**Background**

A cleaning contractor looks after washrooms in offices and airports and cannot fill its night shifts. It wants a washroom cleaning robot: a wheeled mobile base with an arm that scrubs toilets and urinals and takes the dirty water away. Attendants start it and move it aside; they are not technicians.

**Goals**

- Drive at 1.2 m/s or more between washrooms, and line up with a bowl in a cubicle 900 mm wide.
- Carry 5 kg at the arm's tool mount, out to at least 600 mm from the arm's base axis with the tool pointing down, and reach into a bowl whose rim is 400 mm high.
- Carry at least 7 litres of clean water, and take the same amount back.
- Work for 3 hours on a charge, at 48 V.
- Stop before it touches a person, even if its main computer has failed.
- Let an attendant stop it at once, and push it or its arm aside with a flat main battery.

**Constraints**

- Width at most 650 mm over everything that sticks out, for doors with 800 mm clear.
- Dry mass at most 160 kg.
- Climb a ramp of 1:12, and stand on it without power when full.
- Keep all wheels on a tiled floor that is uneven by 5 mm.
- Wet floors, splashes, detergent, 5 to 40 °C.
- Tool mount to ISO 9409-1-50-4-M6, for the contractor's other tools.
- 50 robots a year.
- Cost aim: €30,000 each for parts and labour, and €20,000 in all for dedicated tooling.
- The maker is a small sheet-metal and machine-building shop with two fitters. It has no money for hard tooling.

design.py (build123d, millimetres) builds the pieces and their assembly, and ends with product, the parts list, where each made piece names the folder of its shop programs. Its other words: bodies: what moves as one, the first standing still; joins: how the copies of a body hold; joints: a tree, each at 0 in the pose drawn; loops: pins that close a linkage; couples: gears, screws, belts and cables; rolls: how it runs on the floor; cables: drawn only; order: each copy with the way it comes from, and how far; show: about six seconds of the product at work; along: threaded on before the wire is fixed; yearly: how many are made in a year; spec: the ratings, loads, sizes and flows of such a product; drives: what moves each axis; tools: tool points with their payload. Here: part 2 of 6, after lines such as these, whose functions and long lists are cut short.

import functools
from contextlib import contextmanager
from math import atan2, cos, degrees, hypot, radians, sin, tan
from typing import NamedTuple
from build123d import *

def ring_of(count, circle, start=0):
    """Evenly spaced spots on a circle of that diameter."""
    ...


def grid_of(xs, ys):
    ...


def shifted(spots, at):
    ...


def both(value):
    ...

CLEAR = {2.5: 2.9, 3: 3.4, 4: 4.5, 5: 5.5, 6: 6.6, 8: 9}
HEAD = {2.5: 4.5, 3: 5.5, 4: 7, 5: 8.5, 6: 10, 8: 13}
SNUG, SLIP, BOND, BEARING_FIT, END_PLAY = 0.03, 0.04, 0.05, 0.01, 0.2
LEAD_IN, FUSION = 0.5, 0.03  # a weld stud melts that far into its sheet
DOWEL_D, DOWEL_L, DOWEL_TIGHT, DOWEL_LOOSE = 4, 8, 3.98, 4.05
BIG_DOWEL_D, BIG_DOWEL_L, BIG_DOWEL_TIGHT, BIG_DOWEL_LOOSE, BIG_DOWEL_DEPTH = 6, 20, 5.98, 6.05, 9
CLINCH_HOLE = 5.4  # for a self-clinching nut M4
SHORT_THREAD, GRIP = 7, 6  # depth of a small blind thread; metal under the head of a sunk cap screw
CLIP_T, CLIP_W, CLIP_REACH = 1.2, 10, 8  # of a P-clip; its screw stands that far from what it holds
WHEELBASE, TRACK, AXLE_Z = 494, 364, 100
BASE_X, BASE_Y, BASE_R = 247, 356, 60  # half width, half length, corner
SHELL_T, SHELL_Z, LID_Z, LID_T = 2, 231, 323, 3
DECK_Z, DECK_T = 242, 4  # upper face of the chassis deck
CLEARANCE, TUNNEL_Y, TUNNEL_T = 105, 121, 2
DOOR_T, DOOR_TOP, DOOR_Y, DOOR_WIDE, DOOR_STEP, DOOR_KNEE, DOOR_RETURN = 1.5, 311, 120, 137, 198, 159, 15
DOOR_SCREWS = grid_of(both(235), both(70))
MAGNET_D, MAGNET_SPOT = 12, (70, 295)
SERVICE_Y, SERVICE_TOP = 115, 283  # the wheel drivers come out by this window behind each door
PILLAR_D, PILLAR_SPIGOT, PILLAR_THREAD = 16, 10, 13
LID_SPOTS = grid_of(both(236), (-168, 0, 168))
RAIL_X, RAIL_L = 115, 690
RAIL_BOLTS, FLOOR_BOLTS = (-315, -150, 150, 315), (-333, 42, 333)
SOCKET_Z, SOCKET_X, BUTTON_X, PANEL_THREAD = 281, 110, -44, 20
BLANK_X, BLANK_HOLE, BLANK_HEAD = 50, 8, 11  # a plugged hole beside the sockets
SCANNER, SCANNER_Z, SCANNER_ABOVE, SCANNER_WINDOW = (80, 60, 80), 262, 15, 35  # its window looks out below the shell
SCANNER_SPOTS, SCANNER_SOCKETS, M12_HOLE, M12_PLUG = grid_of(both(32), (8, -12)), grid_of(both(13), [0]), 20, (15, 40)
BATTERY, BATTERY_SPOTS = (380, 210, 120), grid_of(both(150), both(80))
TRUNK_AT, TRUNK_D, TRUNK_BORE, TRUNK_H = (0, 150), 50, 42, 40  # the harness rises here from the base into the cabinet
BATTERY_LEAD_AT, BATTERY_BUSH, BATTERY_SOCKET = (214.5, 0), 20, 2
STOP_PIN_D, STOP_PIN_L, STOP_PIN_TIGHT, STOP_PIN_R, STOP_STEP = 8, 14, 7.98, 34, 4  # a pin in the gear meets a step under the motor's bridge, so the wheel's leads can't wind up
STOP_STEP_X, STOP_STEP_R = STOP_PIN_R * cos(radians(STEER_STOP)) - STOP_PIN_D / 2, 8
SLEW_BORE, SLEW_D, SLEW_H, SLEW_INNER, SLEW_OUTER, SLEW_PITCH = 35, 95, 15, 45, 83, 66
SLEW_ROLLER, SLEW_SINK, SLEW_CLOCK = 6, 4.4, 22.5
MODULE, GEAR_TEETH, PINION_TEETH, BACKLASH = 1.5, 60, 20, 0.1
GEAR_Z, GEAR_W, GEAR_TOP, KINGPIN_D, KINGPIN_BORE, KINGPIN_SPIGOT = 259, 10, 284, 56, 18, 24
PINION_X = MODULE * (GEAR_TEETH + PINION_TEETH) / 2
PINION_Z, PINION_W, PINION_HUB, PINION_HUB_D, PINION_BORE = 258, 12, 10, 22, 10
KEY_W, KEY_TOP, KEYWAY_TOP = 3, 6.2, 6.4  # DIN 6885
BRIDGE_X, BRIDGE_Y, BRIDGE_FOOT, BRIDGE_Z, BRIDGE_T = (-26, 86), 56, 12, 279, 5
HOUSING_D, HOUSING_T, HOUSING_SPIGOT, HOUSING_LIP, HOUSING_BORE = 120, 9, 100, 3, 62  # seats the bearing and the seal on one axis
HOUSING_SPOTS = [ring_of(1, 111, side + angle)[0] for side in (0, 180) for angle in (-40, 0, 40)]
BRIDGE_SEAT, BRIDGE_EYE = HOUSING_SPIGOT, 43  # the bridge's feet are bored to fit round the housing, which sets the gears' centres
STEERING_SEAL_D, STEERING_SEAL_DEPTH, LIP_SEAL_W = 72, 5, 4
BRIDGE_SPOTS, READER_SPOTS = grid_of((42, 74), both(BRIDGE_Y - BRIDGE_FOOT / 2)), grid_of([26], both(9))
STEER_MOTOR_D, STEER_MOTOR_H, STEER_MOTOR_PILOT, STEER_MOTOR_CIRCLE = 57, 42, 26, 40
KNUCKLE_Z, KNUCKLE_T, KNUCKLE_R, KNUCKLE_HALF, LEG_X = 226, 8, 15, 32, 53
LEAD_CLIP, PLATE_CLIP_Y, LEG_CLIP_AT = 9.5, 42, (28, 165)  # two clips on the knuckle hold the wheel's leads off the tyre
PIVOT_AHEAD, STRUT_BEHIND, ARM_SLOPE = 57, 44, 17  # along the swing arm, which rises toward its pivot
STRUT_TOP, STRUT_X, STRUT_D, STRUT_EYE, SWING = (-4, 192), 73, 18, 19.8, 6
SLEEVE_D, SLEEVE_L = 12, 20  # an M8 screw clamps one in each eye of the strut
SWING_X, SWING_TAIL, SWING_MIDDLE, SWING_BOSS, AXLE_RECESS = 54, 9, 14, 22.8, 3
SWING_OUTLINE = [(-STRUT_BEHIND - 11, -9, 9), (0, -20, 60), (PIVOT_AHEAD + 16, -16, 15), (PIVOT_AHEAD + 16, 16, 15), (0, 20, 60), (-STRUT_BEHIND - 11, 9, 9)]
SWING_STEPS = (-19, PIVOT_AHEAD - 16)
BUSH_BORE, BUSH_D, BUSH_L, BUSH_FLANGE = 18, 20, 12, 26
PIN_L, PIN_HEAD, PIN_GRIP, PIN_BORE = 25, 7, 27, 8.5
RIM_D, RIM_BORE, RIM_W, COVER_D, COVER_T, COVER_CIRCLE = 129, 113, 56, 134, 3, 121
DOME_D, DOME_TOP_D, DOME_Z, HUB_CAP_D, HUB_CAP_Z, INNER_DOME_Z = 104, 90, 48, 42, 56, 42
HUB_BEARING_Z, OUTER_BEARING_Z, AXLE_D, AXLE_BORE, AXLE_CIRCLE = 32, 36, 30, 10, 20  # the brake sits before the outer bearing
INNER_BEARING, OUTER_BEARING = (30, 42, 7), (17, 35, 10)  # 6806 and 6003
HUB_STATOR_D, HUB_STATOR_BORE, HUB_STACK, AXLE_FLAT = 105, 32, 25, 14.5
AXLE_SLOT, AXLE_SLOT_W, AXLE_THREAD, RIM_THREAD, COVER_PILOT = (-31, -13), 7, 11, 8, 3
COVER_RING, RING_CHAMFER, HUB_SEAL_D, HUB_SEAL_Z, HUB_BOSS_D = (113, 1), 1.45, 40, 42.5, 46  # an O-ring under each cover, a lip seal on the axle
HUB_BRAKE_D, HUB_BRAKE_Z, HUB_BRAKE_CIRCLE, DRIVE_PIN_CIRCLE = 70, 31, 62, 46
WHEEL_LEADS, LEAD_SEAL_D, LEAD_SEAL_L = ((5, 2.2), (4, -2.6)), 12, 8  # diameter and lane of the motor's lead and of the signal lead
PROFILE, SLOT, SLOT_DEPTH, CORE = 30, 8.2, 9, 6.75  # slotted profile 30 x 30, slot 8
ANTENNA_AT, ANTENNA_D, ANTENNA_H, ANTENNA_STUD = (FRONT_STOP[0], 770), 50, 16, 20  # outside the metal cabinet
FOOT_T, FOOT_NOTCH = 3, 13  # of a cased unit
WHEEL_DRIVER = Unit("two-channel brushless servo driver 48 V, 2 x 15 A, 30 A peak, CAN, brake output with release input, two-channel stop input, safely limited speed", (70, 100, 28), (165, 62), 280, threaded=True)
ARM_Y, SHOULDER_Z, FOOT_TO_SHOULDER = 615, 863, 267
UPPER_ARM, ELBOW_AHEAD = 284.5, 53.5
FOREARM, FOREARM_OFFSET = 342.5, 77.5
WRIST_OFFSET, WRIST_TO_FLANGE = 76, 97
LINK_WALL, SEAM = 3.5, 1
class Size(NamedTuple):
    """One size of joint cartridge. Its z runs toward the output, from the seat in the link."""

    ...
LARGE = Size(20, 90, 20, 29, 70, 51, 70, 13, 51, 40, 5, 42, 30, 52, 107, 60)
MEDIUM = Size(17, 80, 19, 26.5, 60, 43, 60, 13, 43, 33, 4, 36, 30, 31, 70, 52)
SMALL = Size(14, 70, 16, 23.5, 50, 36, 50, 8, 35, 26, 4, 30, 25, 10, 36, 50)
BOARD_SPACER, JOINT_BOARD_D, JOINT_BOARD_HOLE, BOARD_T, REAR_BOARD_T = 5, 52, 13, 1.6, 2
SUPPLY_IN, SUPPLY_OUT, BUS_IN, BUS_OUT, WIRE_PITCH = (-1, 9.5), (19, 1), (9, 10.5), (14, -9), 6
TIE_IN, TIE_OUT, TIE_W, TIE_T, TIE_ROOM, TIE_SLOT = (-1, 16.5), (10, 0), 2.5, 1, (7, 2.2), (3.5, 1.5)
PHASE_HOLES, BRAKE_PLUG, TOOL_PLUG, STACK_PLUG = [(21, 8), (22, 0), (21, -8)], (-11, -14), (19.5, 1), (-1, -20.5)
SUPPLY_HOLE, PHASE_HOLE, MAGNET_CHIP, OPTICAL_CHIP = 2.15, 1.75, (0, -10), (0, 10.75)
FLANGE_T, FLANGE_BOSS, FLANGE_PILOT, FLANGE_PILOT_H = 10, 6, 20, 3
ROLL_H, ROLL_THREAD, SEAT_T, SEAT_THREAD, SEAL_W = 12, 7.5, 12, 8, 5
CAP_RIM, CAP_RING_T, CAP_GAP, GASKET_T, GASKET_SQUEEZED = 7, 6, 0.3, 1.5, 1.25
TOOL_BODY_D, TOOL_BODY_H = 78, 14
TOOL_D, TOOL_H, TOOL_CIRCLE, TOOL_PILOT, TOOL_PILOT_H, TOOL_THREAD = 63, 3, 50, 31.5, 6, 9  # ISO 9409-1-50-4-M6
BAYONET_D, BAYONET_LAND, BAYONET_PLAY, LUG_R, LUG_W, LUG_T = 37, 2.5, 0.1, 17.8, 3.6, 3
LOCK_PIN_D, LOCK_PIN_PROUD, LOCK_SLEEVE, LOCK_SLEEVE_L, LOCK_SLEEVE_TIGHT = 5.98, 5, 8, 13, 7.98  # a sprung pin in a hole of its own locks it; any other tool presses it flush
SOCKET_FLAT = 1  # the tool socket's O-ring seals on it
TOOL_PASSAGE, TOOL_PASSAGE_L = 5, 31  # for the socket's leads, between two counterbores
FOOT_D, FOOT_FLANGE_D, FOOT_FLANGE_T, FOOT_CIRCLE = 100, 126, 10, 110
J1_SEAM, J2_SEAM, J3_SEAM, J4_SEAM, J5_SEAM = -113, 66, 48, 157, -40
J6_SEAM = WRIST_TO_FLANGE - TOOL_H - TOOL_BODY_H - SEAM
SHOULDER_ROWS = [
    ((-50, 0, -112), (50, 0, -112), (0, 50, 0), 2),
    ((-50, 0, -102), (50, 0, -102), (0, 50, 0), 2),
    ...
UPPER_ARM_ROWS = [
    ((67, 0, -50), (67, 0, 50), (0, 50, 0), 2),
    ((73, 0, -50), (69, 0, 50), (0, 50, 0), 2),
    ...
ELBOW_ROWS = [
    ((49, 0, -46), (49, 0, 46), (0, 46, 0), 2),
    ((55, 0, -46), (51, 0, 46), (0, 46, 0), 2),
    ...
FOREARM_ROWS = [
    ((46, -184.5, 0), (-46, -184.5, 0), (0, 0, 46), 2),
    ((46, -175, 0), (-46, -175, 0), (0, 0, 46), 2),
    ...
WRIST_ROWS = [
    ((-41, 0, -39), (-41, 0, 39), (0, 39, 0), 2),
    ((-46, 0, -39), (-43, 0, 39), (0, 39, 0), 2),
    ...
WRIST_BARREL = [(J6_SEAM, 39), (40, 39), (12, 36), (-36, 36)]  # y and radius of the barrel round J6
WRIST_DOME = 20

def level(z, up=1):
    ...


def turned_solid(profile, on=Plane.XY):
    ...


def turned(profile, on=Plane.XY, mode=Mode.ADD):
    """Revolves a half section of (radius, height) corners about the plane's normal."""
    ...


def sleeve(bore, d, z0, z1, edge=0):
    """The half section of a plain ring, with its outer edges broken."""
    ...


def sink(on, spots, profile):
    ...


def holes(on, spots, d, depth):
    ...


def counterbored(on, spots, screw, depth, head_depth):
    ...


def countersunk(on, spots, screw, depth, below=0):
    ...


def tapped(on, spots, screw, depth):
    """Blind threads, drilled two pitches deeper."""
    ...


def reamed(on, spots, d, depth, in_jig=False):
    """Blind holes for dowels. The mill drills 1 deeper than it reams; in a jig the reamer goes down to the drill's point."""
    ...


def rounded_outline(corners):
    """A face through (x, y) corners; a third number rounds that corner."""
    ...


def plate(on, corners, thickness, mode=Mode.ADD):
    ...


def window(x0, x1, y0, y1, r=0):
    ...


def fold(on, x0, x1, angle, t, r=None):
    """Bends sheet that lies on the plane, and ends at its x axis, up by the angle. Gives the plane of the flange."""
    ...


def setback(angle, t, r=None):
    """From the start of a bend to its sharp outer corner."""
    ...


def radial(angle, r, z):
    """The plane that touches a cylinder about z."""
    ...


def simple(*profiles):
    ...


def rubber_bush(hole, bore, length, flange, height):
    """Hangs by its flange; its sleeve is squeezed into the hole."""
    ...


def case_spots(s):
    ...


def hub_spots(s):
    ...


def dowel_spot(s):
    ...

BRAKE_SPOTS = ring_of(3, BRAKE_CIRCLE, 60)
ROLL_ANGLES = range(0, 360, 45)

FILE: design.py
def roll_disc_section(s):
    rim = s.roll / 2 - SLIP / 2
    return [(FLANGE_PILOT / 2, 0, LEAD_IN), (rim, 0, LEAD_IN), (rim, ROLL_H, 1), (FLANGE_PILOT / 2, ROLL_H, 1)]


def roll_disc(s):
    with BuildPart() as disc:
        turned(roll_disc_section(s))
        counterbored(level(ROLL_H), hub_spots(s), s.hub_screw, ROLL_H, ROLL_H - GRIP)
        holes(level(ROLL_H), dowel_spot(s), DOWEL_LOOSE, ROLL_H)
        for angle in ROLL_ANGLES:
            tapped(radial(angle, s.roll / 2, ROLL_H / 2), [(0, 0)], 3, ROLL_THREAD)
    return disc.part


def make_roll_disc_20():
    return roll_disc(LARGE)


def make_roll_disc_17():
    return roll_disc(MEDIUM)


TOOL_TOP = TOOL_BODY_H + TOOL_H
TOOL_SPOTS, TOOL_DOWEL, TOOL_LOCK = ring_of(4, TOOL_CIRCLE, 45), ring_of(1, TOOL_CIRCLE, 90), ring_of(1, TOOL_CIRCLE, 180)
TOOL_SOCKET = radial(270, TOOL_BODY_D / 2 - SOCKET_FLAT, 6)


def tool_flange_section():
    floor = TOOL_TOP - TOOL_PILOT_H
    return [(0, floor - 1.5), (FLANGE_PILOT / 2, floor - 1.5), (FLANGE_PILOT / 2, 0, LEAD_IN), (TOOL_BODY_D / 2, 0, LEAD_IN), (TOOL_BODY_D / 2, TOOL_BODY_H, 2), (TOOL_D / 2, TOOL_BODY_H),
            (TOOL_D / 2, TOOL_TOP, LEAD_IN), (TOOL_PILOT / 2, TOOL_TOP, LEAD_IN), (TOOL_PILOT / 2, floor), (0, floor)]


def make_tool_flange():
    with BuildPart() as flange:
        turned(tool_flange_section())
        sink(level(TOOL_TOP), [(0, 0)], sleeve(0, BAYONET_D, -TOOL_PILOT_H, -BAYONET_LAND))
        counterbored(level(TOOL_TOP), hub_spots(SMALL), SMALL.hub_screw, TOOL_TOP, TOOL_TOP - GRIP)
        reamed(level(0, -1), [(x, -y) for x, y in dowel_spot(SMALL)], DOWEL_LOOSE, DOWEL_L / 2 + 0.5)
        tapped(level(TOOL_TOP), TOOL_SPOTS, 6, TOOL_THREAD)
        reamed(level(TOOL_TOP), TOOL_DOWEL + TOOL_LOCK, 6, TOOL_PILOT_H)
        reamed(level(0, -1), [(x, -y) for x, y in TOOL_LOCK], LOCK_SLEEVE_TIGHT, LOCK_SLEEVE_L)
        plate(TOOL_SOCKET, centred((0, 0), (TOOL_BODY_H, TOOL_BODY_H)), 2 * SOCKET_FLAT, Mode.SUBTRACT)
        tapped(TOOL_SOCKET, [(0, 0)], 8, SHORT_THREAD)
        holes(TOOL_SOCKET, [(0, 0)], TOOL_PASSAGE, TOOL_PASSAGE_L)
    return flange.part


def make_tool_socket():
    return simple([(0, -6), (4, -6), (4, 0), (6, 0), (6, 6), (8, 6), (8, 13, 1.5), (0, 13)])


def make_lock_pin():
    """Its sleeve is pressed into the tool flange from behind."""
    pin, tip = LOCK_PIN_D / 2, TOOL_TOP + LOCK_PIN_PROUD
    return simple([(0, 0), (LOCK_SLEEVE / 2, 0), (LOCK_SLEEVE / 2, LOCK_SLEEVE_L, 0.3), (pin, LOCK_SLEEVE_L), (pin, tip, LEAD_IN), (0, tip)])


def pair_at(spot, pitch, turn=0):
    return shifted(ring_of(2, pitch, turn), spot)


def round_board(thickness, wire_holes, d, ties=()):
    with BuildPart() as board:
        with BuildSketch():
            Circle(JOINT_BOARD_D / 2)
            Circle(JOINT_BOARD_HOLE / 2, mode=Mode.SUBTRACT)
            for spot, turn in ties:
                with Locations(pair_at(spot, TIE_ROOM[0] + TIE_SLOT[1], turn)):
                    RectangleRounded(*TIE_SLOT, 0.5, rotation=turn + 90, mode=Mode.SUBTRACT)
        extrude(amount=thickness)
        holes(level(thickness), BRAKE_SPOTS, 3.2, thickness)
        holes(level(thickness), wire_holes, d, thickness)
    return board.part


TIES = [(TIE_IN, 0), (TIE_OUT, 90)]
WIRES_IN, WIRES_OUT = pair_at(SUPPLY_IN, WIRE_PITCH), pair_at(SUPPLY_OUT, WIRE_PITCH, 90)  # plus, then minus


def make_joint_board():
    return round_board(BOARD_T, PHASE_HOLES, PHASE_HOLE)


def make_supply_board():
    """Carries a joint's bus capacitors and clamp diode, and hands supply and CAN on."""
    return round_board(REAR_BOARD_T, WIRES_IN + WIRES_OUT, SUPPLY_HOLE, TIES)


def make_tool_board():
    """Takes the supply board's place in the last joint."""
    return round_board(REAR_BOARD_T, WIRES_IN, SUPPLY_HOLE, TIES)


# ---------------------------------------------------------------- arm links


def blended(rows, count):
    """Sections at even steps along the smooth curve that the rows steer."""
    flat = [[*a, *b, *half, full] for a, b, half, full in rows]
    spans = len(flat) - 3
    knots = [0, 0, 0, *range(spans + 1), spans, spans, spans]
    for step in range(count):
        t = spans * step / (count - 1)
        span = min(int(t), spans - 1)
        near = flat[span:span + 4]
        for depth in 1, 2, 3:
            for k in range(3, depth - 1, -1):
                part = (t - knots[span + k]) / (knots[span + k + 4 - depth] - knots[span + k])
                near[k] = [u + (v - u) * part for u, v in zip(near[k - 1], near[k])]
        yield near[3]


def skin(rows, wall=0, around=48):
    """A link's outside, or with a wall the room within it."""
    net = []
    for row in blended(rows, 5 * len(rows)):
        a, b, half, full = Vector(row[0:3]), Vector(row[3:6]), Vector(row[6:9]), row[9]
        net.append([(a + b) / 2 + ((a - b) / 2 * c + half * s) / (abs(c) ** full + abs(s) ** full) ** (1 / full) for c, s in ring_of(around, 2, 180)])
    outward = (net[1][0] - net[0][0]).cross(net[0][1] - net[0][-1]).dot(net[0][0] - net[0][around // 2])
    sections = []
    for i, loop in enumerate(net):
        if 0 < i < len(net) - 1:
            inward = [(net[i + 1][k] - net[i - 1][k]).cross(loop[(k + 1) % around] - loop[k - 1]) * -outward for k in range(around)]
        else:
            inward = [loop[k - around // 2] - loop[k] for k in range(around)]
        points = [point + way.normalized() * wall for point, way in zip(loop, inward)]
        sections.append(points + points[:1])
    side = Face.make_surface_from_array_of_points(sections, tol=0.05, min_deg=3)
    return Solid(Shell([side, *(Face(Wire([rim])) for rim in side.edges() if rim.is_closed)])).fix()


def wrist_barrel(wall):
    corners = [(0, J6_SEAM), *((r - wall, y + wall * (y < 0)) for y, r in WRIST_BARREL), (0, WRIST_BARREL[-1][0] + wall)]
    corners[-2] += (WRIST_DOME - wall,)
    return Solid.revolve(rounded_outline(corners), 360, Axis.Y).moved(Rot(Y=90)).moved(Pos(Z=WRIST_OFFSET))


def foot_skin(wall):
    top, r = FOOT_TO_SHOULDER + J1_SEAM, FOOT_D / 2 - wall
    flange = [(r - 6, 0), (r - 6, FOOT_FLANGE_T), (r, FOOT_FLANGE_T + 8)] if wall else [(FOOT_FLANGE_D / 2, 0), (FOOT_FLANGE_D / 2, FOOT_FLANGE_T), (r, FOOT_FLANGE_T)]
    return turned_solid([(0, 0), *flange, (r, top), (0, top)])


@functools.cache
def link_skin(link, wall=0):
    if link == "foot":
        return foot_skin(wall)
    if link == "wrist":
        return skin(WRIST_ROWS, wall).fuse(wrist_barrel(wall))
    return skin({"shoulder": SHOULDER_ROWS, "upper arm": UPPER_ARM_ROWS, "elbow": ELBOW_ROWS, "forearm": FOREARM_ROWS}[link], wall)


class Mouth(NamedTuple):
    """An opening of a link. Its plane looks out of the link."""

    kind: str  # "seat" takes a cartridge, "hub" and "roll" sit on an output flange, "cap" takes a cover
    plane: Plane
    size: Size = None
    radius: float = 0


def seat_at(seam, x_dir, z_dir, s):
    return Mouth("seat", Plane(seam, x_dir, z_dir).offset(-s.depth), s)


ELBOW = (ELBOW_AHEAD, UPPER_ARM)
MOUTHS = {
    "foot": [seat_at((0, 0, FOOT_TO_SHOULDER + J1_SEAM), (1, 0, 0), (0, 0, 1), LARGE)],
    "shoulder": [seat_at((J2_SEAM, 0, 0), (0, 1, 0), (1, 0, 0), LARGE), Mouth("roll", level(J1_SEAM + SEAM, -1), LARGE),
                 Mouth("cap", Plane((-39, 0, 0), (0, 0, 1), (-1, 0, 0)), radius=27)],
    "upper arm": [seat_at((J3_SEAM, *ELBOW), (0, 1, 0), (1, 0, 0), MEDIUM), Mouth("hub", Plane((J2_SEAM + SEAM, 0, 0), (0, 1, 0), (-1, 0, 0)), LARGE),
                  Mouth("cap", Plane((-72, *ELBOW), (0, 0, 1), (-1, 0, 0)), radius=27), Mouth("cap", Plane((97, 0, 0), (0, 0, -1), (1, 0, 0)), radius=33)],
    "elbow": [seat_at((0, J4_SEAM, FOREARM_OFFSET), (0, 0, -1), (0, 1, 0), MEDIUM), Mouth("hub", Plane((J3_SEAM + SEAM, 0, 0), (0, 1, 0), (-1, 0, 0)), MEDIUM),
              Mouth("cap", Plane((73, 0, 0), (0, 0, -1), (1, 0, 0)), radius=29)],
    "forearm": [seat_at((J5_SEAM, 0, 0), (0, 0, 1), (-1, 0, 0), SMALL), Mouth("roll", Plane((0, J4_SEAM + SEAM - FOREARM, 0), (1, 0, 0), (0, -1, 0)), MEDIUM),
                Mouth("cap", Plane((66, 0, 0), (0, 1, 0), (1, 0, 0)), radius=22)],
    "wrist": [seat_at((0, J6_SEAM, WRIST_OFFSET), (0, 0, 1), (0, 1, 0), SMALL), Mouth("hub", Plane((J5_SEAM - SEAM, 0, 0), (0, 1, 0), (1, 0, 0)), SMALL),
              Mouth("cap", Plane((-62, 0, 0), (0, 0, -1), (-1, 0, 0)), radius=26)],
}


def cap_spots(mouth):
    return ring_of(3, 2 * mouth.radius - CAP_RIM)


def boss(mouth):
    """The metal that a mouth needs within the wall."""
    s = mouth.size
    if mouth.kind == "seat":
        return turned_solid([(0, -SEAT_T), (s.bolt_circle / 2, -SEAT_T), (s.outer / 2 + 4, -SEAT_T - 7), (s.outer / 2 + 4, s.depth + 1), (0, s.depth + 1)], mouth.plane)
    if mouth.kind == "roll":
        return turned_solid([(0, -ROLL_H - 4), (s.roll / 2 - 4, -ROLL_H - 4), (s.roll / 2 + 5, -ROLL_H - 10), (s.roll / 2 + 5, 1), (0, 1)], mouth.plane)
    if mouth.kind == "hub":
        return turned_solid(sleeve(0, s.outer + 8, -GRIP, 1), mouth.plane)
    return turned_solid(sleeve(0, 2 * mouth.radius + 7, -CAP_RING_T, 30), mouth.plane)


@functools.cache
def link_room(link):
    room = link_skin(link, LINK_WALL)
    for mouth in MOUTHS[link]:
        room = room.cut(boss(mouth))
    return room


def roll_planes(mouth):
    return [Plane(mouth.plane.location * radial(angle, mouth.size.outer / 2 + (5 if mouth.size is LARGE else 6), -ROLL_H / 2).location) for angle in ROLL_ANGLES]


ROLL_SINK = 0.3
CORE_PLUG = Plane((-0.6, 8, 125), z_dir=(-0.94, 0.09, -0.34))  # a set screw shuts a small hole in the upper arm's wall


def arm_link(link):
    with BuildPart() as casting:
        add(link_skin(link))
        add(link_room(link), mode=Mode.SUBTRACT)
        for mouth in MOUTHS[link]:
            s, on = mouth.size, mouth.plane
            if mouth.kind == "seat":
                bore, clear = s.outer / 2, s.case / 2 + 0.5
                sink(on, [(0, 0)], [(0, -SEAT_T - 1), (clear, -SEAT_T - 1), (clear, 0), (bore, 0), (bore, s.depth - LEAD_IN), (bore + 1, s.depth + LEAD_IN), (0, s.depth + LEAD_IN)])
                tapped(on, case_spots(s), 3, SEAT_THREAD)
            elif mouth.kind == "roll":
                bore = s.roll / 2
                sink(on, [(0, 0)], [(0, -ROLL_H - 5), (bore - 4, -ROLL_H - 5), (bore - 4, -ROLL_H), (bore, -ROLL_H), (bore, -LEAD_IN), (bore + 1, LEAD_IN), (0, LEAD_IN)])
                for side in roll_planes(mouth):
                    countersunk(side, [(0, 0)], 3, 8, ROLL_SINK)
            elif mouth.kind == "hub":
                pilot = FLANGE_PILOT / 2
                sink(on, [(0, 0)], [(0, -GRIP - 1), (pilot, -GRIP - 1), (pilot, -LEAD_IN), (pilot + 1, LEAD_IN), (0, LEAD_IN)])
                holes(on, hub_spots(s), CLEAR[s.hub_screw], GRIP + 1)
                holes(on, [(x, -y) for x, y in dowel_spot(s)], DOWEL_LOOSE, GRIP + 1)
            else:
                sink(on, [(0, 0)], [(0, -CAP_RING_T - 1), (mouth.radius - CAP_RIM, -CAP_RING_T - 1), (mouth.radius - CAP_RIM, 0), (mouth.radius, 0), (mouth.radius, 30), (0, 30)])
                holes(on, cap_spots(mouth), 2.5, CAP_RING_T + 0.5)
        if link == "upper arm":
            holes(CORE_PLUG, [(0, 0)], 3, 2 * LINK_WALL)
        if link == "foot":
            holes(level(FOOT_FLANGE_T), FOOT_SPOTS, CLEAR[5], FOOT_FLANGE_T)
            holes(level(FOOT_FLANGE_T), FOOT_DOWELS, BIG_DOWEL_LOOSE, FOOT_FLANGE_T)
    return casting.part


FOOT_SPOTS, FOOT_DOWELS = ring_of(5, FOOT_CIRCLE, 90), ring_of(5, FOOT_CIRCLE, 54)[::2][:2]
CAP_FLOOR = 3  # from a cap's seat to the heads of its screws


def link_cap(link, mouth):
    """The part of the skin that closes an opening."""
    with BuildPart() as cap:
        add(link_skin(link) & turned_solid(sleeve(0, 2 * (mouth.radius - CAP_GAP), GASKET_SQUEEZED, 30), mouth.plane))
        add(link_skin(link, LINK_WALL) & turned_solid(sleeve(0, 2 * (mouth.radius - CAP_RIM), -1, 30), mouth.plane), mode=Mode.SUBTRACT)
        counterbored(mouth.plane.offset(25), cap_spots(mouth), 2.5, 25, 25 - CAP_FLOOR)
    return cap.part


def cap_gasket(link, number=2):
    mouth = MOUTHS[link][number]
    with BuildPart() as gasket:
        with BuildSketch():
            Circle(mouth.radius - CAP_GAP)
            Circle(mouth.radius - CAP_RIM, mode=Mode.SUBTRACT)
            with Locations(cap_spots(mouth)):
                Circle(1.3, mode=Mode.SUBTRACT)
        extrude(amount=GASKET_T)
    return gasket.part


def make_arm_foot():
    return arm_link("foot")


def make_shoulder():
    return arm_link("shoulder")


def make_upper_arm():
    return arm_link("upper arm")


def make_elbow():
    return arm_link("elbow")


def make_forearm():
    return arm_link("forearm")


def make_wrist():
    return arm_link("wrist")


def make_shoulder_cap():
    return link_cap("shoulder", MOUTHS["shoulder"][2])


def make_upper_arm_cap():
    return link_cap("upper arm", MOUTHS["upper arm"][2])


def make_upper_arm_hub_cap():
    return link_cap("upper arm", MOUTHS["upper arm"][3])


def make_elbow_cap():
    return link_cap("elbow", MOUTHS["elbow"][2])


def make_forearm_cap():
    return link_cap("forearm", MOUTHS["forearm"][2])


def make_wrist_cap():
    return link_cap("wrist", MOUTHS["wrist"][2])


def make_gasket_44():
    return cap_gasket("forearm")


def make_gasket_52():
    return cap_gasket("wrist")


def make_gasket_54():
    return cap_gasket("shoulder")


def make_gasket_58():
    return cap_gasket("elbow")


def make_gasket_66():
    return cap_gasket("upper arm", 3)


# ---------------------------------------------------------------- chassis


def rim_of(x, y, outward):
    """The plane of a sheet that lies on XY, at an edge that looks that way."""
    return Plane((x, y, 0), (outward[1], -outward[0], 0), (0, 0, 1))


def turned_round(spots):
    return [(-x, -y) for x, y in spots]


# Each corner: its kingpin, its turn about z, and which way its swing arm's pivot lies
CORNERS = {
    "rear left": ((-TRACK / 2, -WHEELBASE / 2), 0, 1), "rear right": ((TRACK / 2, -WHEELBASE / 2), 180, -1),
    "front left": ((-TRACK / 2, WHEELBASE / 2), 0, -1), "front right": ((TRACK / 2, WHEELBASE / 2), 180, 1),
}
PILLAR_SPOTS = LID_SPOTS + grid_of(both(RAIL_X), RAIL_BOLTS)
SLEW_INNER_SPOTS, SLEW_OUTER_SPOTS = ring_of(8, SLEW_INNER, SLEW_CLOCK), ring_of(8, SLEW_OUTER, SLEW_CLOCK)
DRIVER_PLACES = grid_of(both(WHEEL_DRIVER.at[0]), both(WHEEL_DRIVER.at[1]))
DRIVER_SPOTS = [spot for place in DRIVER_PLACES for spot in shifted(WHEEL_DRIVER.spots, place)]


def make_deck():
    x, y, top = BASE_X - SHELL_T, BASE_Y - SHELL_T, level(DECK_T)
    with BuildPart() as deck:
        plate(Plane.XY, window(-x, x, -y, y, BASE_R - SHELL_T), DECK_T)
        for at, turn, _ in CORNERS.values():
            holes(top, [at], HOUSING_SPIGOT + 0.4, DECK_T)
            holes(top, shifted(HOUSING_SPOTS, at), CLEAR[4], DECK_T)
            holes(top, shifted(turned_round(BRIDGE_SPOTS) if turn else BRIDGE_SPOTS, at), 4, DECK_T)
        holes(top, PILLAR_SPOTS, PILLAR_SPIGOT + 0.3, DECK_T)
        holes(top, DRIVER_SPOTS, CLEAR[4], DECK_T)
        holes(top, [BATTERY_LEAD_AT], BATTERY_BUSH, DECK_T)
    return deck.part


def shell_half():
    """An end wall, seen from within, with its two rolled corners and half of each side."""
    straight, side = BASE_X - BASE_R, BASE_Y - BASE_R
    with BuildPart() as shell:
        plate(Plane.XY, window(0, straight, SHELL_Z, LID_Z), SHELL_T)
        wall = fold(rim_of(straight, 0, (1, 0)), -LID_Z, -SHELL_Z, 90, SHELL_T, BASE_R - SHELL_T)
        leg = [(-SHELL_Z, side - DOOR_Y + 2), (-DOOR_STEP, side - DOOR_Y + 2), (-DOOR_STEP, side - DOOR_WIDE), (-SHELL_Z, side - DOOR_WIDE, 14)]
        service = [(-SERVICE_TOP, side), (-SERVICE_TOP, side - SERVICE_Y, 5), (-DECK_Z, side - SERVICE_Y, 2), (-DECK_Z, side)]
        plate(wall, [(-SHELL_Z, 0), (-LID_Z, 0), (-LID_Z, side), *service, (-SHELL_Z, side), *leg], SHELL_T)
        holes(wall.offset(SHELL_T), [(-MAGNET_SPOT[1], side - MAGNET_SPOT[0])], MAGNET_D + 0.2, SHELL_T)
        mirror(about=Plane.YZ)
    return shell.part


def make_rear_shell():
    with BuildPart() as shell:
        add(shell_half())
        holes(level(SHELL_T), grid_of((-SOCKET_X, -BUTTON_X, SOCKET_X), [SOCKET_Z]), PANEL_THREAD + 0.4, SHELL_T)
        holes(level(SHELL_T), [(-BLANK_X, SOCKET_Z)], BLANK_HOLE + 0.1, SHELL_T)
    return shell.part


def make_front_shell():
    with BuildPart() as shell:
        add(shell_half())
        holes(level(SHELL_T), shifted(SCANNER_SPOTS, (0, SCANNER_Z)), CLEAR[4], SHELL_T)
        holes(level(SHELL_T), shifted(SCANNER_SOCKETS, (0, SCANNER_Z)), M12_HOLE, SHELL_T)
    return shell.part

def make_battery_tunnel():
    x, flat, bend = BASE_X - SHELL_T - 0.5, TUNNEL_Y - setback(90, TUNNEL_T), setback(90, TUNNEL_T)
    with BuildPart() as tunnel:
        plate(Plane.XY, window(-x, x, -flat, flat), TUNNEL_T)
        for side in both(1):
            wall = fold(rim_of(0, side * flat, (0, side)), -x, x, 90, TUNNEL_T)
            plate(wall, window(-x, x, 0, DECK_Z - DECK_T - CLEARANCE - bend), TUNNEL_T)
        holes(level(TUNNEL_T), BATTERY_SPOTS, CLEAR[6], TUNNEL_T)
        holes(level(TUNNEL_T), DOOR_SCREWS, CLINCH_HOLE, TUNNEL_T)
        holes(level(TUNNEL_T), DRIVER_SPOTS, 9, TUNNEL_T)  # for the hexagon key, and to drain
    return tunnel.part


def pillar_section():
    return [(0, -DECK_T), (PILLAR_SPIGOT / 2, -DECK_T, LEAD_IN), (PILLAR_SPIGOT / 2, 0), (PILLAR_D / 2, 0), (PILLAR_D / 2, LID_Z - DECK_Z, LEAD_IN), (0, LID_Z - DECK_Z)]


def make_pillar():
    with BuildPart() as pillar:
        turned(pillar_section())
        tapped(level(LID_Z - DECK_Z), [(0, 0)], 5, PILLAR_THREAD)
    return pillar.part


def make_base_lid():
    with BuildPart() as lid:
        plate(Plane.XY, window(-BASE_X, BASE_X, -BASE_Y, BASE_Y, BASE_R), LID_T)
        holes(level(LID_T), PILLAR_SPOTS, CLEAR[5], LID_T)
        holes(level(LID_T), [TRUNK_AT], TRUNK_D, LID_T)
    return lid.part


def make_trunk_sleeve():
    """Sits in the lid, and shields the harness up through the cabinet's floor."""
    foot, collar = rubber_bush(TRUNK_D, TRUNK_BORE, LID_T, TRUNK_D + 8, 3), TRUNK_D / 2 - 0.5
    return simple([*foot[:-1], (collar, 3), (collar, TRUNK_H, 1), (TRUNK_BORE / 2, TRUNK_H)])


def make_battery_door():
    """Seen from within; its foot and its lower edges fold inward."""
    t, bend = DOOR_T, setback(90, DOOR_T)
    foot, wide, low = CLEARANCE - t + bend, DOOR_WIDE - bend, TUNNEL_Y + 1
    slope = Vector(DOOR_KNEE - foot, low - wide).normalized()
    slant = hypot(DOOR_KNEE - foot, wide - low)
    with BuildPart() as door:
        plate(Plane.XY, [(0, foot), (low, foot), (wide, DOOR_KNEE), (wide, DOOR_STEP), (DOOR_Y, DOOR_STEP), (DOOR_Y, DOOR_TOP, 2), (0, DOOR_TOP)], t)
        for on, x0, x1, length in (
            (rim_of(0, foot, (0, -1)), -TUNNEL_Y + 4, 0, 20),
            (rim_of(wide, 0, (1, 0)), -DOOR_STEP + 0.5, -DOOR_KNEE - 0.5, DOOR_RETURN - bend),
            (rim_of(wide, DOOR_KNEE, (slope.X, slope.Y)), 0.5, slant - 3, DOOR_RETURN - bend),
        ):
            flange = fold(on, x0, x1, 90, t)
            plate(flange, window(x0, x1, 0, length), t)
        holes(Plane((0, CLEARANCE, 0), (1, 0, 0), (0, 1, 0)), [(DOOR_SCREWS[-1][1], DOOR_SCREWS[-1][0] - BASE_X - t)], CLEAR[4], t)
        mirror(about=Plane.YZ)
    return door.part


def profile_outline():
    half, lip, wide = PROFILE / 2, 2.2, 8.25
    slot = [(half, -SLOT / 2), (half - lip, -SLOT / 2), (half - lip, -wide), (half - 4.8, -wide), (half - SLOT_DEPTH, -4)]
    side = [(half, 1 - half), *slot, *((x, -y) for x, y in slot[::-1]), (half, half - 1)]
    return [(x * c - y * s, x * s + y * c) for c, s in ((1, 0), (0, 1), (-1, 0), (0, -1)) for x, y in side]


PROFILE_FACE = Plane((PROFILE / 2, 0, 0), (0, 0, 1), (1, 0, 0))


def make_rail():
    with BuildPart() as rail:
        plate(level(-RAIL_L / 2), profile_outline(), RAIL_L)
        Hole(CORE / 2)
        counterbored(PROFILE_FACE, grid_of(RAIL_BOLTS, [0]), 5, PROFILE, SLOT_DEPTH)
    return rail.part


def make_slot_nut():
    with BuildPart() as nut:
        plate(level(-6.5), window(-4.5, 4.5, -4.5, 4.5), 2)
        plate(level(-4.5), window(-6.5, 6.5, -4.5, 4.5), 2.3)
        plate(level(-2.2), window(-3.9, 3.9, -4.5, 4.5), 1.5)
        Hole(3)
    return nut.part


def make_unit(unit):
    length, width, height = unit.size
    with BuildPart() as case:
        plate(Plane.XY, window(-length / 2, length / 2, -width / 2, width / 2, 4), height)
        chamfer(case.edges().group_by(Axis.Z)[-1], 2)
        with BuildSketch(level(height)):
            with GridLocations(8, 1, int(length / 8) - 2, 1):
                Rectangle(4, width - 20)
        extrude(amount=-3, mode=Mode.SUBTRACT)
        if unit.threaded:
            holes(level(0, -1), unit.spots, 4, 8)
        else:
            with BuildSketch(level(FOOT_T)):
                with Locations(unit.spots):
                    Rectangle(FOOT_NOTCH, FOOT_NOTCH)
            extrude(amount=height, mode=Mode.SUBTRACT)
            holes(level(FOOT_T), unit.spots, CLEAR[4], FOOT_T)
    return case.part


def make_battery():
    length, width, height = BATTERY
    with BuildPart() as battery:
        plate(Plane.XY, window(-length / 2, length / 2, -width / 2, width / 2, 8), height)
        plate(level(60), window(length / 2, length / 2 + BATTERY_SOCKET, -20, 20), 30)  # socket
        plate(level(20), [(length / 2, -55), (length / 2 + 35, -55, 12), (length / 2 + 35, 55, 12), (length / 2, 55)], 12)  # handle
        plate(level(20), window(length / 2, length / 2 + 26, -46, 46), 12, Mode.SUBTRACT)
        holes(level(0, -1), BATTERY_SPOTS, 6, 10)
    return battery.part


def make_round_socket():
    with BuildPart() as socket:
        with BuildSketch():
            RectangleRounded(29, 29, 6)
        extrude(amount=3)
        turned([(0, -12), (PANEL_THREAD / 2, -12), (PANEL_THREAD / 2, 3), (12, 3), (12, 7), (10.5, 7), (10.5, 22), (9, 22), (9, 8), (0, 8)])
        holes(level(3), grid_of(both(10.5), both(10.5)), 3, 2)
    return socket.part


def make_antenna():
    stud, puck = PANEL_THREAD / 2, ANTENNA_D / 2
    return simple([(0, -ANTENNA_STUD), (stud, -ANTENNA_STUD), (stud, 0), (puck, 0), (puck, ANTENNA_H, 4), (0, ANTENNA_H)])


def make_push_button():
    return simple([(0, -26), (PANEL_THREAD / 2, -26), (PANEL_THREAD / 2, 0), (14, 0), (14, 3), (11, 3), (11, 7), (14, 7), (14, 12, 1), (0, 12)])


def make_scanner():
    """Hangs by its back, with its window downward. Its two M12 sockets reach through the shell."""
    (width, height, depth), low = SCANNER, SCANNER_ABOVE - SCANNER[1]
    with BuildPart() as scanner:
        plate(Plane.XY, window(-width / 2, width / 2, low, SCANNER_ABOVE, 4), depth)
        turned([(0, 0), (37, 0), (30, SCANNER_WINDOW, 3), (0, SCANNER_WINDOW)], Plane((0, low, depth / 2), (1, 0, 0), (0, -1, 0)))
        for x, y in SCANNER_SOCKETS:
            turned([(0, -10), (6, -10, LEAD_IN), (6, 0), (0, 0)], Plane((x, y, 0)))
        holes(level(0, -1), [(x, -y) for x, y in SCANNER_SPOTS], 4, 8)
    return scanner.part


def make_scanner_plug():  # M12, IEC 61076-2-101
    d, length = M12_PLUG
    return simple([(6, 0), (d / 2, 0, LEAD_IN), (d / 2, length - 10), (4, length), (0, length), (0, 8), (6, 8)])


# ---------------------------------------------------------------- steering and suspension


def steering_housing_section():
    """From the bearing's seat, level with the deck's top. Its flange is screwed to the deck from below."""
    spigot, seat, seal, low = HOUSING_SPIGOT / 2 - SNUG, (SLEW_D + SLIP) / 2, STEERING_SEAL_D / 2, -DECK_T - HOUSING_T
    return [(HOUSING_BORE / 2, low, 2), (HOUSING_D / 2, low, 1), (HOUSING_D / 2, -DECK_T, LEAD_IN), (spigot, -DECK_T), (spigot, HOUSING_LIP, LEAD_IN), (seat, HOUSING_LIP, LEAD_IN),
            (seat, 0), (seal, 0, 0.8), (seal, -STEERING_SEAL_DEPTH), (HOUSING_BORE / 2, -STEERING_SEAL_DEPTH)]


def make_steering_housing():
    with BuildPart() as housing:
        turned(steering_housing_section())
        holes(Plane.XY, SLEW_OUTER_SPOTS, 4, DECK_T + HOUSING_T)
        holes(level(-DECK_T), HOUSING_SPOTS, 4, HOUSING_T)
    return housing.part


def make_slew_outer_ring():
    p, vee, middle, edge = SLEW_PITCH / 2 + 0.25, 0.707 * SLEW_ROLLER, SLEW_H / 2, SLEW_H / 20
    with BuildPart() as ring:
        turned([(p, 0), (SLEW_D / 2, 0, edge), (SLEW_D / 2, SLEW_H, edge), (p, SLEW_H), (p, middle + vee), (p + vee, middle), (p, middle - vee)])
        holes(level(SLEW_H), ring_of(8, SLEW_OUTER), CLEAR[4], SLEW_H)
        holes(level(SLEW_H), ring_of(8, SLEW_OUTER), 8, SLEW_SINK)
    return ring.part


def make_slew_inner_ring():
    p, vee, middle, edge = SLEW_PITCH / 2, 0.707 * SLEW_ROLLER, SLEW_H / 2, SLEW_H / 20
    rollers = [(p - 0.25, middle - vee), (p, middle - vee), (p + vee, middle), (p, middle + vee), (p - 0.25, middle + vee)]
    with BuildPart() as ring:
        turned([(SLEW_BORE / 2, 0, edge), (p - 0.25, 0), *rollers, (p - 0.25, SLEW_H), (SLEW_BORE / 2, SLEW_H, edge)])
        holes(level(SLEW_H), ring_of(8, SLEW_INNER), 4, SLEW_H)
    return ring.part


def kingpin_section():
    """From its face on the bearing downward."""
    pilot, low, spigot = (SLEW_BORE - SLIP) / 2, KNUCKLE_Z - DECK_Z, (KINGPIN_SPIGOT - 0.3) / 2
    return [(KINGPIN_BORE / 2, low - 3, 1), (spigot, low - 3, LEAD_IN), (spigot, low), (KINGPIN_D / 2, low, LEAD_IN), (KINGPIN_D / 2, 0, LEAD_IN), (pilot, 0), (pilot, 4, LEAD_IN), (KINGPIN_BORE / 2, 4)]


def make_kingpin():
    with BuildPart() as kingpin:
        turned(kingpin_section())
        holes(Plane.XY, SLEW_INNER_SPOTS, CLEAR[4], DECK_Z - KNUCKLE_Z)
    return kingpin.part


def tooth_gaps(teeth):
    """The gaps of an involute gear, with a tooth on +x."""
    pitch = MODULE * teeth / 2
    base, root, tip = pitch * cos(radians(20)), pitch - 1.25 * MODULE, pitch + MODULE + 0.2

    def flank(r, side):
        roll = max((r / base) ** 2 - 1, 0) ** 0.5
        half = (radians(90) * MODULE + BACKLASH) / (2 * pitch) - (tan(radians(20)) - radians(20)) + roll - atan2(roll, 1)
        return r * cos(half), side * r * sin(half)

    start = max(base, root + 0.4)
    sides = [[flank(start + (tip - start) * k / 4, side) for k in range(5)] for side in (-1, 1)]
    floor = [flank(root, side) for side in (-1, 1)]
    gap = Face(Wire([*(Edge.make_spline([Vector(p) for p in points]) for points in sides), Edge.make_line(sides[0][-1], sides[1][-1]), Edge.make_line(*floor),
                     *(Edge.make_line(foot, points[0]) for foot, points in zip(floor, sides))]))
    return [gap.rotate(Axis.Z, (k + 0.5) * 360 / teeth) for k in range(teeth)]


GEAR_BASE = DECK_Z + SLEW_H
ENCODER_BORE, ENCODER_D, ENCODER_T = 32, 41, 4


def steering_gear_section():
    """From its face on the bearing upward."""
    pilot, tip, low, top, seat = (SLEW_BORE - SLIP) / 2, MODULE * (GEAR_TEETH + 2) / 2, GEAR_Z - GEAR_BASE, GEAR_TOP - GEAR_BASE, (ENCODER_BORE - BOND) / 2
    return [(KINGPIN_BORE / 2, -4), (pilot, -4, LEAD_IN), (pilot, 0), (KINGPIN_D / 2, 0), (KINGPIN_D / 2, low), (tip, low), (tip, low + GEAR_W), (17.5, low + GEAR_W),
            (17.5, top - ENCODER_T), (seat, top - ENCODER_T), (seat, top, LEAD_IN), (KINGPIN_BORE / 2, top, 1)]


def make_steering_gear():
    face = GEAR_Z + GEAR_W - GEAR_BASE
    with BuildPart() as gear:
        turned(steering_gear_section())
        extrude(tooth_gaps(GEAR_TEETH), face + 1, (0, 0, 1), mode=Mode.SUBTRACT)
        counterbored(level(face), SLEW_INNER_SPOTS[::2], 4, face, face - GRIP)
        holes(level(face), [(STOP_PIN_R, 0)], STOP_PIN_TIGHT, GEAR_W)
    return gear.part


def pinion_section():
    tip = MODULE * (PINION_TEETH + 2) / 2
    return [(PINION_BORE / 2, -PINION_HUB), (PINION_HUB_D / 2, -PINION_HUB, LEAD_IN), (PINION_HUB_D / 2, 0), (tip, 0), (tip, PINION_W), (PINION_BORE / 2, PINION_W, LEAD_IN)]


PINION_SCREW = radial(0, PINION_HUB_D / 2, -PINION_HUB / 2)


def make_pinion():
    with BuildPart() as pinion:
        turned(pinion_section())
        extrude(tooth_gaps(PINION_TEETH), PINION_W, (0, 0, 1), mode=Mode.SUBTRACT)
        plate(level(-PINION_HUB), window(0, KEYWAY_TOP, -KEY_W / 2, KEY_W / 2), PINION_HUB + PINION_W, Mode.SUBTRACT)
        holes(PINION_SCREW, [(0, 0)], 4, PINION_HUB_D / 2)
    return pinion.part


STEER_MOTOR_SPOTS = ring_of(4, STEER_MOTOR_CIRCLE, 45)


def make_steering_motor():
    with BuildPart() as motor:
        pilot, r = STEER_MOTOR_PILOT / 2 - SLIP / 2, STEER_MOTOR_D / 2
        turned([(5.03, -2), (pilot, -2), (pilot, 0), (26, 0), (26, 20), (r, 20), (r, STEER_MOTOR_H, 2), (0, STEER_MOTOR_H), (0, 18), (5.03, 18)])
        holes(level(0, -1), STEER_MOTOR_SPOTS, 4, 7)
    return motor.part


def make_steering_motor_shaft():
    end = PINION_Z - PINION_HUB - BRIDGE_Z
    with BuildPart() as shaft:
        turned(sleeve(0, PINION_BORE - 0.02, end, 17.9, LEAD_IN))
        plate(level(end + 1), window(0, KEY_TOP, 0.01 - KEY_W / 2, KEY_W / 2 - 0.01), 20)  # its key
    return shaft.part


def make_motor_bridge():
    height, gap = BRIDGE_Z - DECK_Z, BRIDGE_Y - BRIDGE_FOOT
    with BuildPart() as bridge:
        plate(Plane.XY, window(*BRIDGE_X, -BRIDGE_Y, BRIDGE_Y, 2), height)
        plate(Plane.XY, window(*BRIDGE_X, -gap, gap), height - BRIDGE_T - STOP_STEP, Mode.SUBTRACT)
        plate(Plane.XY, window(STOP_STEP_X, BRIDGE_X[1] + STOP_STEP_R, -gap, gap, STOP_STEP_R), height - BRIDGE_T, Mode.SUBTRACT)
        holes(level(0, -1), [(0, 0)], BRIDGE_SEAT, height - BRIDGE_T - STOP_STEP)
        holes(level(height), [(0, 0)], BRIDGE_EYE, BRIDGE_T + STOP_STEP)
        holes(level(height), [(PINION_X, 0)], STEER_MOTOR_PILOT, BRIDGE_T)
        holes(level(height), shifted(STEER_MOTOR_SPOTS, (PINION_X, 0)), CLEAR[4], BRIDGE_T)
        holes(level(height), READER_SPOTS, 3, BRIDGE_T)
        counterbored(level(height), BRIDGE_SPOTS, 4, height, GRIP)
    return bridge.part


def make_steering_encoder_ring():
    return simple(sleeve(ENCODER_BORE, ENCODER_D, 0, ENCODER_T))


def make_encoder_reader():
    with BuildPart() as reader:
        plate(Plane.XY, window(ENCODER_D / 2 + 0.5, 31, -13, 13, 1), 7)
        countersunk(level(7), READER_SPOTS, 3, 7)  # the screws' cones centre it
    return reader.part


def on_swing_arm(along):
    """y and z of a point on the swing arm's middle line."""
    return along * cos(radians(ARM_SLOPE)), AXLE_Z + along * sin(radians(ARM_SLOPE))


PIVOT, STRUT_FOOT = on_swing_arm(PIVOT_AHEAD), on_swing_arm(-STRUT_BEHIND)
STRUT_L = hypot(STRUT_TOP[0] - STRUT_FOOT[0], STRUT_TOP[1] - STRUT_FOOT[1])


def make_left_knuckle():
    """Hangs from its upper face, under the kingpin."""
    half, t, bend = KNUCKLE_HALF, KNUCKLE_T, setback(90, KNUCKLE_T, KNUCKLE_R)
    y, drop = PIVOT[0], KNUCKLE_Z - bend - PIVOT[1]
    inside, reach = Plane((LEG_X, 0, -KNUCKLE_Z), (0, 1, 0), (1, 0, 0)), LEAD_CLIP / 2 + CLIP_REACH
    tab = [(22, half, 3), (22, PLATE_CLIP_Y + 8, 4), (-10, PLATE_CLIP_Y + 8, 10)]
    with BuildPart() as knuckle:
        plate(level(-t), [(LEG_X - bend, -half), (LEG_X - bend, half), *tab, (-half, 12, 20), (-half, -half, 30)], t)
        leg = fold(Plane((LEG_X - bend, 0, 0), (0, 1, 0), (0, 0, -1)), -half, half, 90, t, KNUCKLE_R)
        plate(leg, [(-half, 0), (half, 0), (half, 26, 30), (y + 17, drop - 22, 30), (y + 17, drop + 17, 15), (y - 8, drop + 17, 15), (-half, 26, 20)], t)
        holes(Plane.XY, [(0, 0)], KINGPIN_SPIGOT, t)
        holes(Plane.XY, SLEW_INNER_SPOTS, CLEAR[4], t)
        holes(inside, [PIVOT, STRUT_TOP], 8, t)
        holes(Plane.XY, [(reach, PLATE_CLIP_Y)], 4, t)
        holes(inside, shifted([LEG_CLIP_AT], (-reach, 0)), 4, t)
    return knuckle.part


def make_right_knuckle():
    with BuildPart() as knuckle:
        add(make_left_knuckle())
        mirror(about=Plane.XZ, mode=Mode.REPLACE)
    return knuckle.part


AXLE_SPOTS = ring_of(4, AXLE_CIRCLE, 45)


def make_swing_arm():
    """Lies on its face toward the wheel, with the axle at the origin and the pivot on +x."""
    with BuildPart() as arm:
        plate(Plane.XY, SWING_OUTLINE, SWING_BOSS)
        plate(level(SWING_MIDDLE), window(-80, SWING_STEPS[1], -30, 30), SWING_BOSS, Mode.SUBTRACT)
        plate(level(SWING_TAIL), window(-80, SWING_STEPS[0], -30, 30), SWING_BOSS, Mode.SUBTRACT)
        holes(level(SWING_BOSS), [(PIVOT_AHEAD, 0)], BUSH_D, SWING_BOSS)
        holes(level(0, -1), [(0, 0)], AXLE_D + SLIP, AXLE_RECESS)
        holes(level(SWING_MIDDLE), [(0, 0)], AXLE_BORE + 0.5, SWING_MIDDLE)
        holes(level(SWING_MIDDLE), AXLE_SPOTS, CLEAR[5], SWING_MIDDLE)
        holes(level(SWING_TAIL), [(-STRUT_BEHIND, 0)], 8, SWING_TAIL)
    return arm.part


def make_bush():
    return simple([(BUSH_BORE / 2 + 0.02, 1 - BUSH_L), (BUSH_D / 2 + 0.025, 1 - BUSH_L, 0.3), (BUSH_D / 2 + 0.025, 0), (BUSH_FLANGE / 2, 0), (BUSH_FLANGE / 2, 1), (BUSH_BORE / 2 + 0.02, 1)])


def pivot_pin_section():
    """Stands on the knuckle's leg, to which an M8 screw clamps it."""
    r, top, seat = (BUSH_BORE - SLIP) / 2, PIN_L + PIN_HEAD, HEAD[8] / 2 + 0.25
    return [(PIN_BORE / 2, 0), (r, 0, 0.3), (r, PIN_L), (BUSH_FLANGE / 2, PIN_L), (BUSH_FLANGE / 2, top, 1), (seat, top), (seat, PIN_GRIP), (PIN_BORE / 2, PIN_GRIP)]


def make_pivot_pin():
    return simple(pivot_pin_section())


def make_strut_sleeve():
    return simple(sleeve(8.2, SLEEVE_D, 0, SLEEVE_L))


STRUT_STROKE, STRUT_BODY = 8.7, 86  # each way from the height at which it rides; its ends stop the swing arm


def make_strut_body():
    """Runs along z from its eye."""
    with BuildPart() as body:
        turned(sleeve(0, STRUT_D, -STRUT_EYE / 2, STRUT_EYE / 2, 1), Plane.YZ)
        turned([(0, 6), (5, 6), (STRUT_D / 2, 11), (STRUT_D / 2, STRUT_BODY, 1), (5.03, STRUT_BODY), (5.03, 64 + STRUT_STROKE), (7.53, 64 + STRUT_STROKE), (7.53, 58 - STRUT_STROKE), (0, 58 - STRUT_STROKE)])
        holes(Plane.YZ.offset(STRUT_EYE / 2), [(0, 0)], SLEEVE_D + SLIP, STRUT_EYE)
    return body.part


def make_strut_rod():
    eye = Plane((0, 0, STRUT_L), (0, 1, 0), (1, 0, 0))
    with BuildPart() as rod:
        turned(sleeve(0, STRUT_D, -STRUT_EYE / 2, STRUT_EYE / 2, 1), eye)
        turned([(0, 58), (7.5, 58), (7.5, 64), (5, 64), (5, STRUT_L - 6), (0, STRUT_L - 6)])
        holes(eye.offset(STRUT_EYE / 2), [(0, 0)], SLEEVE_D + SLIP, STRUT_EYE)
    return rod.part


# ---------------------------------------------------------------- hub motors

COVER_SPOTS, HUB_BRAKE_SPOTS, DRIVE_PINS = ring_of(6, COVER_CIRCLE, 24), ring_of(3, HUB_BRAKE_CIRCLE), ring_of(3, DRIVE_PIN_CIRCLE)
AXLE_END = -SWING_X - AXLE_RECESS
AXLE_SIDE = Plane((0, 0, sum(AXLE_SLOT) / 2), (0, 0, 1), (1, 0, 0))
AXLE_TIP = OUTER_BEARING_Z + OUTER_BEARING[2]


def axle_section():
    inner, outer, seat, z = (AXLE_D - 2 * BEARING_FIT) / 2, (OUTER_BEARING[0] - 2 * BEARING_FIT) / 2, (HUB_STATOR_BORE - SNUG) / 2, HUB_BEARING_Z
    mouth = [(AXLE_BORE / 2, AXLE_END + LEAD_SEAL_L), (LEAD_SEAL_D / 2, AXLE_END + LEAD_SEAL_L), (LEAD_SEAL_D / 2, AXLE_END, LEAD_IN)]
    return [*mouth, (inner, AXLE_END, LEAD_IN), (inner, -z), (16.5, -z), (16.5, -16), (18, -16), (18, -HUB_STACK / 2), (seat, -HUB_STACK / 2),
            (seat, HUB_STACK / 2, 1), (11, HUB_STACK / 2), (11, OUTER_BEARING_Z), (outer, OUTER_BEARING_Z), (outer, AXLE_TIP, LEAD_IN), (AXLE_BORE / 2, AXLE_TIP)]


def make_axle():
    with BuildPart() as axle:
        turned(axle_section())
        tapped(level(AXLE_END, -1), AXLE_SPOTS, 5, AXLE_THREAD)
        plate(level(-HUB_STACK / 2), window(AXLE_FLAT, HUB_STATOR_BORE, -12, 12), HUB_STACK, Mode.SUBTRACT)  # takes the stator's torque
        with BuildSketch(AXLE_SIDE):  # the motor's leads leave the bore here
            SlotOverall(AXLE_SLOT[1] - AXLE_SLOT[0], AXLE_SLOT_W)
        extrude(amount=20, mode=Mode.SUBTRACT)
    return axle.part


def make_hub_stator():
    with BuildPart() as stator:
        with BuildSketch(level(-HUB_STACK / 2)):
            Circle(HUB_STATOR_D / 2)
            Circle(HUB_STATOR_BORE / 2, mode=Mode.SUBTRACT)
            with PolarLocations(HUB_STATOR_D / 2, 27):
                Rectangle(5, 2.5, mode=Mode.SUBTRACT)
            with PolarLocations(26, 6, 30):
                Circle(6, mode=Mode.SUBTRACT)
        extrude(amount=HUB_STACK)
        turned(sleeve(72, HUB_STATOR_D - 6, -20, 20, 3))
        plate(level(-HUB_STACK / 2), window(AXLE_FLAT + SLIP, HUB_STATOR_BORE / 2 + 0.2, -8, 8), HUB_STACK)
        holes(level(HUB_STACK / 2), HUB_BRAKE_SPOTS, 4, 8)
    return stator.part


def make_hub_brake():
    """Screwed to the stator. Its springs clamp the disc whenever its coil has no current."""
    low, top, r = HUB_STACK / 2, HUB_BRAKE_Z, HUB_BRAKE_D / 2
    with BuildPart() as brake:
        turned([(17, low), (r, low), (r, top, LEAD_IN), (17, top), (17, top - 2.4), (27.5, top - 2.4), (27.5, top - 4.6), (17, top - 4.6)])
        holes(level(top), HUB_BRAKE_SPOTS, CLEAR[4], top - low)
    return brake.part


def make_hub_brake_disc():
    """Three pins in the outer cover drive its flange."""
    top, flange, face = HUB_BRAKE_Z, OUTER_BEARING_Z - DOWEL_L / 2, OUTER_BEARING_Z - 0.5
    with BuildPart() as disc:
        turned([(12, top - 4.5), (27, top - 4.5), (27, top - 2.5), (16.5, top - 2.5), (16.5, flange), (27, flange), (27, face), (12, face)])
        holes(level(face), DRIVE_PINS, DOWEL_LOOSE, face - flange)
    return disc.part


def make_hub_magnets():
    return simple(sleeve(HUB_STATOR_D + 1.2, RIM_BORE - 0.1, -HUB_STACK / 2, HUB_STACK / 2))


def rim_section():
    return [(RIM_BORE / 2, -RIM_W / 2, RING_CHAMFER), (RIM_D / 2, -RIM_W / 2, LEAD_IN), (RIM_D / 2, RIM_W / 2, LEAD_IN), (RIM_BORE / 2, RIM_W / 2, RING_CHAMFER)]


def make_rim():
    with BuildPart() as rim:
        turned(rim_section())
        tapped(level(RIM_W / 2), COVER_SPOTS, 4, RIM_THREAD)
        tapped(level(-RIM_W / 2, -1), COVER_SPOTS, 4, RIM_THREAD)
    return rim.part


def cover_section(bearing, dome, middle):
    pilot, z = (RIM_BORE - SLIP) / 2, RIM_W / 2
    return [(45, bearing), (pilot - 3, z - COVER_PILOT), (pilot, z - COVER_PILOT, LEAD_IN), (pilot, z), (COVER_D / 2, z), (COVER_D / 2, z + COVER_T, LEAD_IN), (DOME_D / 2, z + COVER_T),
            (DOME_D / 2, z + COVER_T + 3), (DOME_TOP_D / 2, dome), *middle]


ENCODER_MAGNET, MAGNET_Z = (6, 3), AXLE_TIP + 4
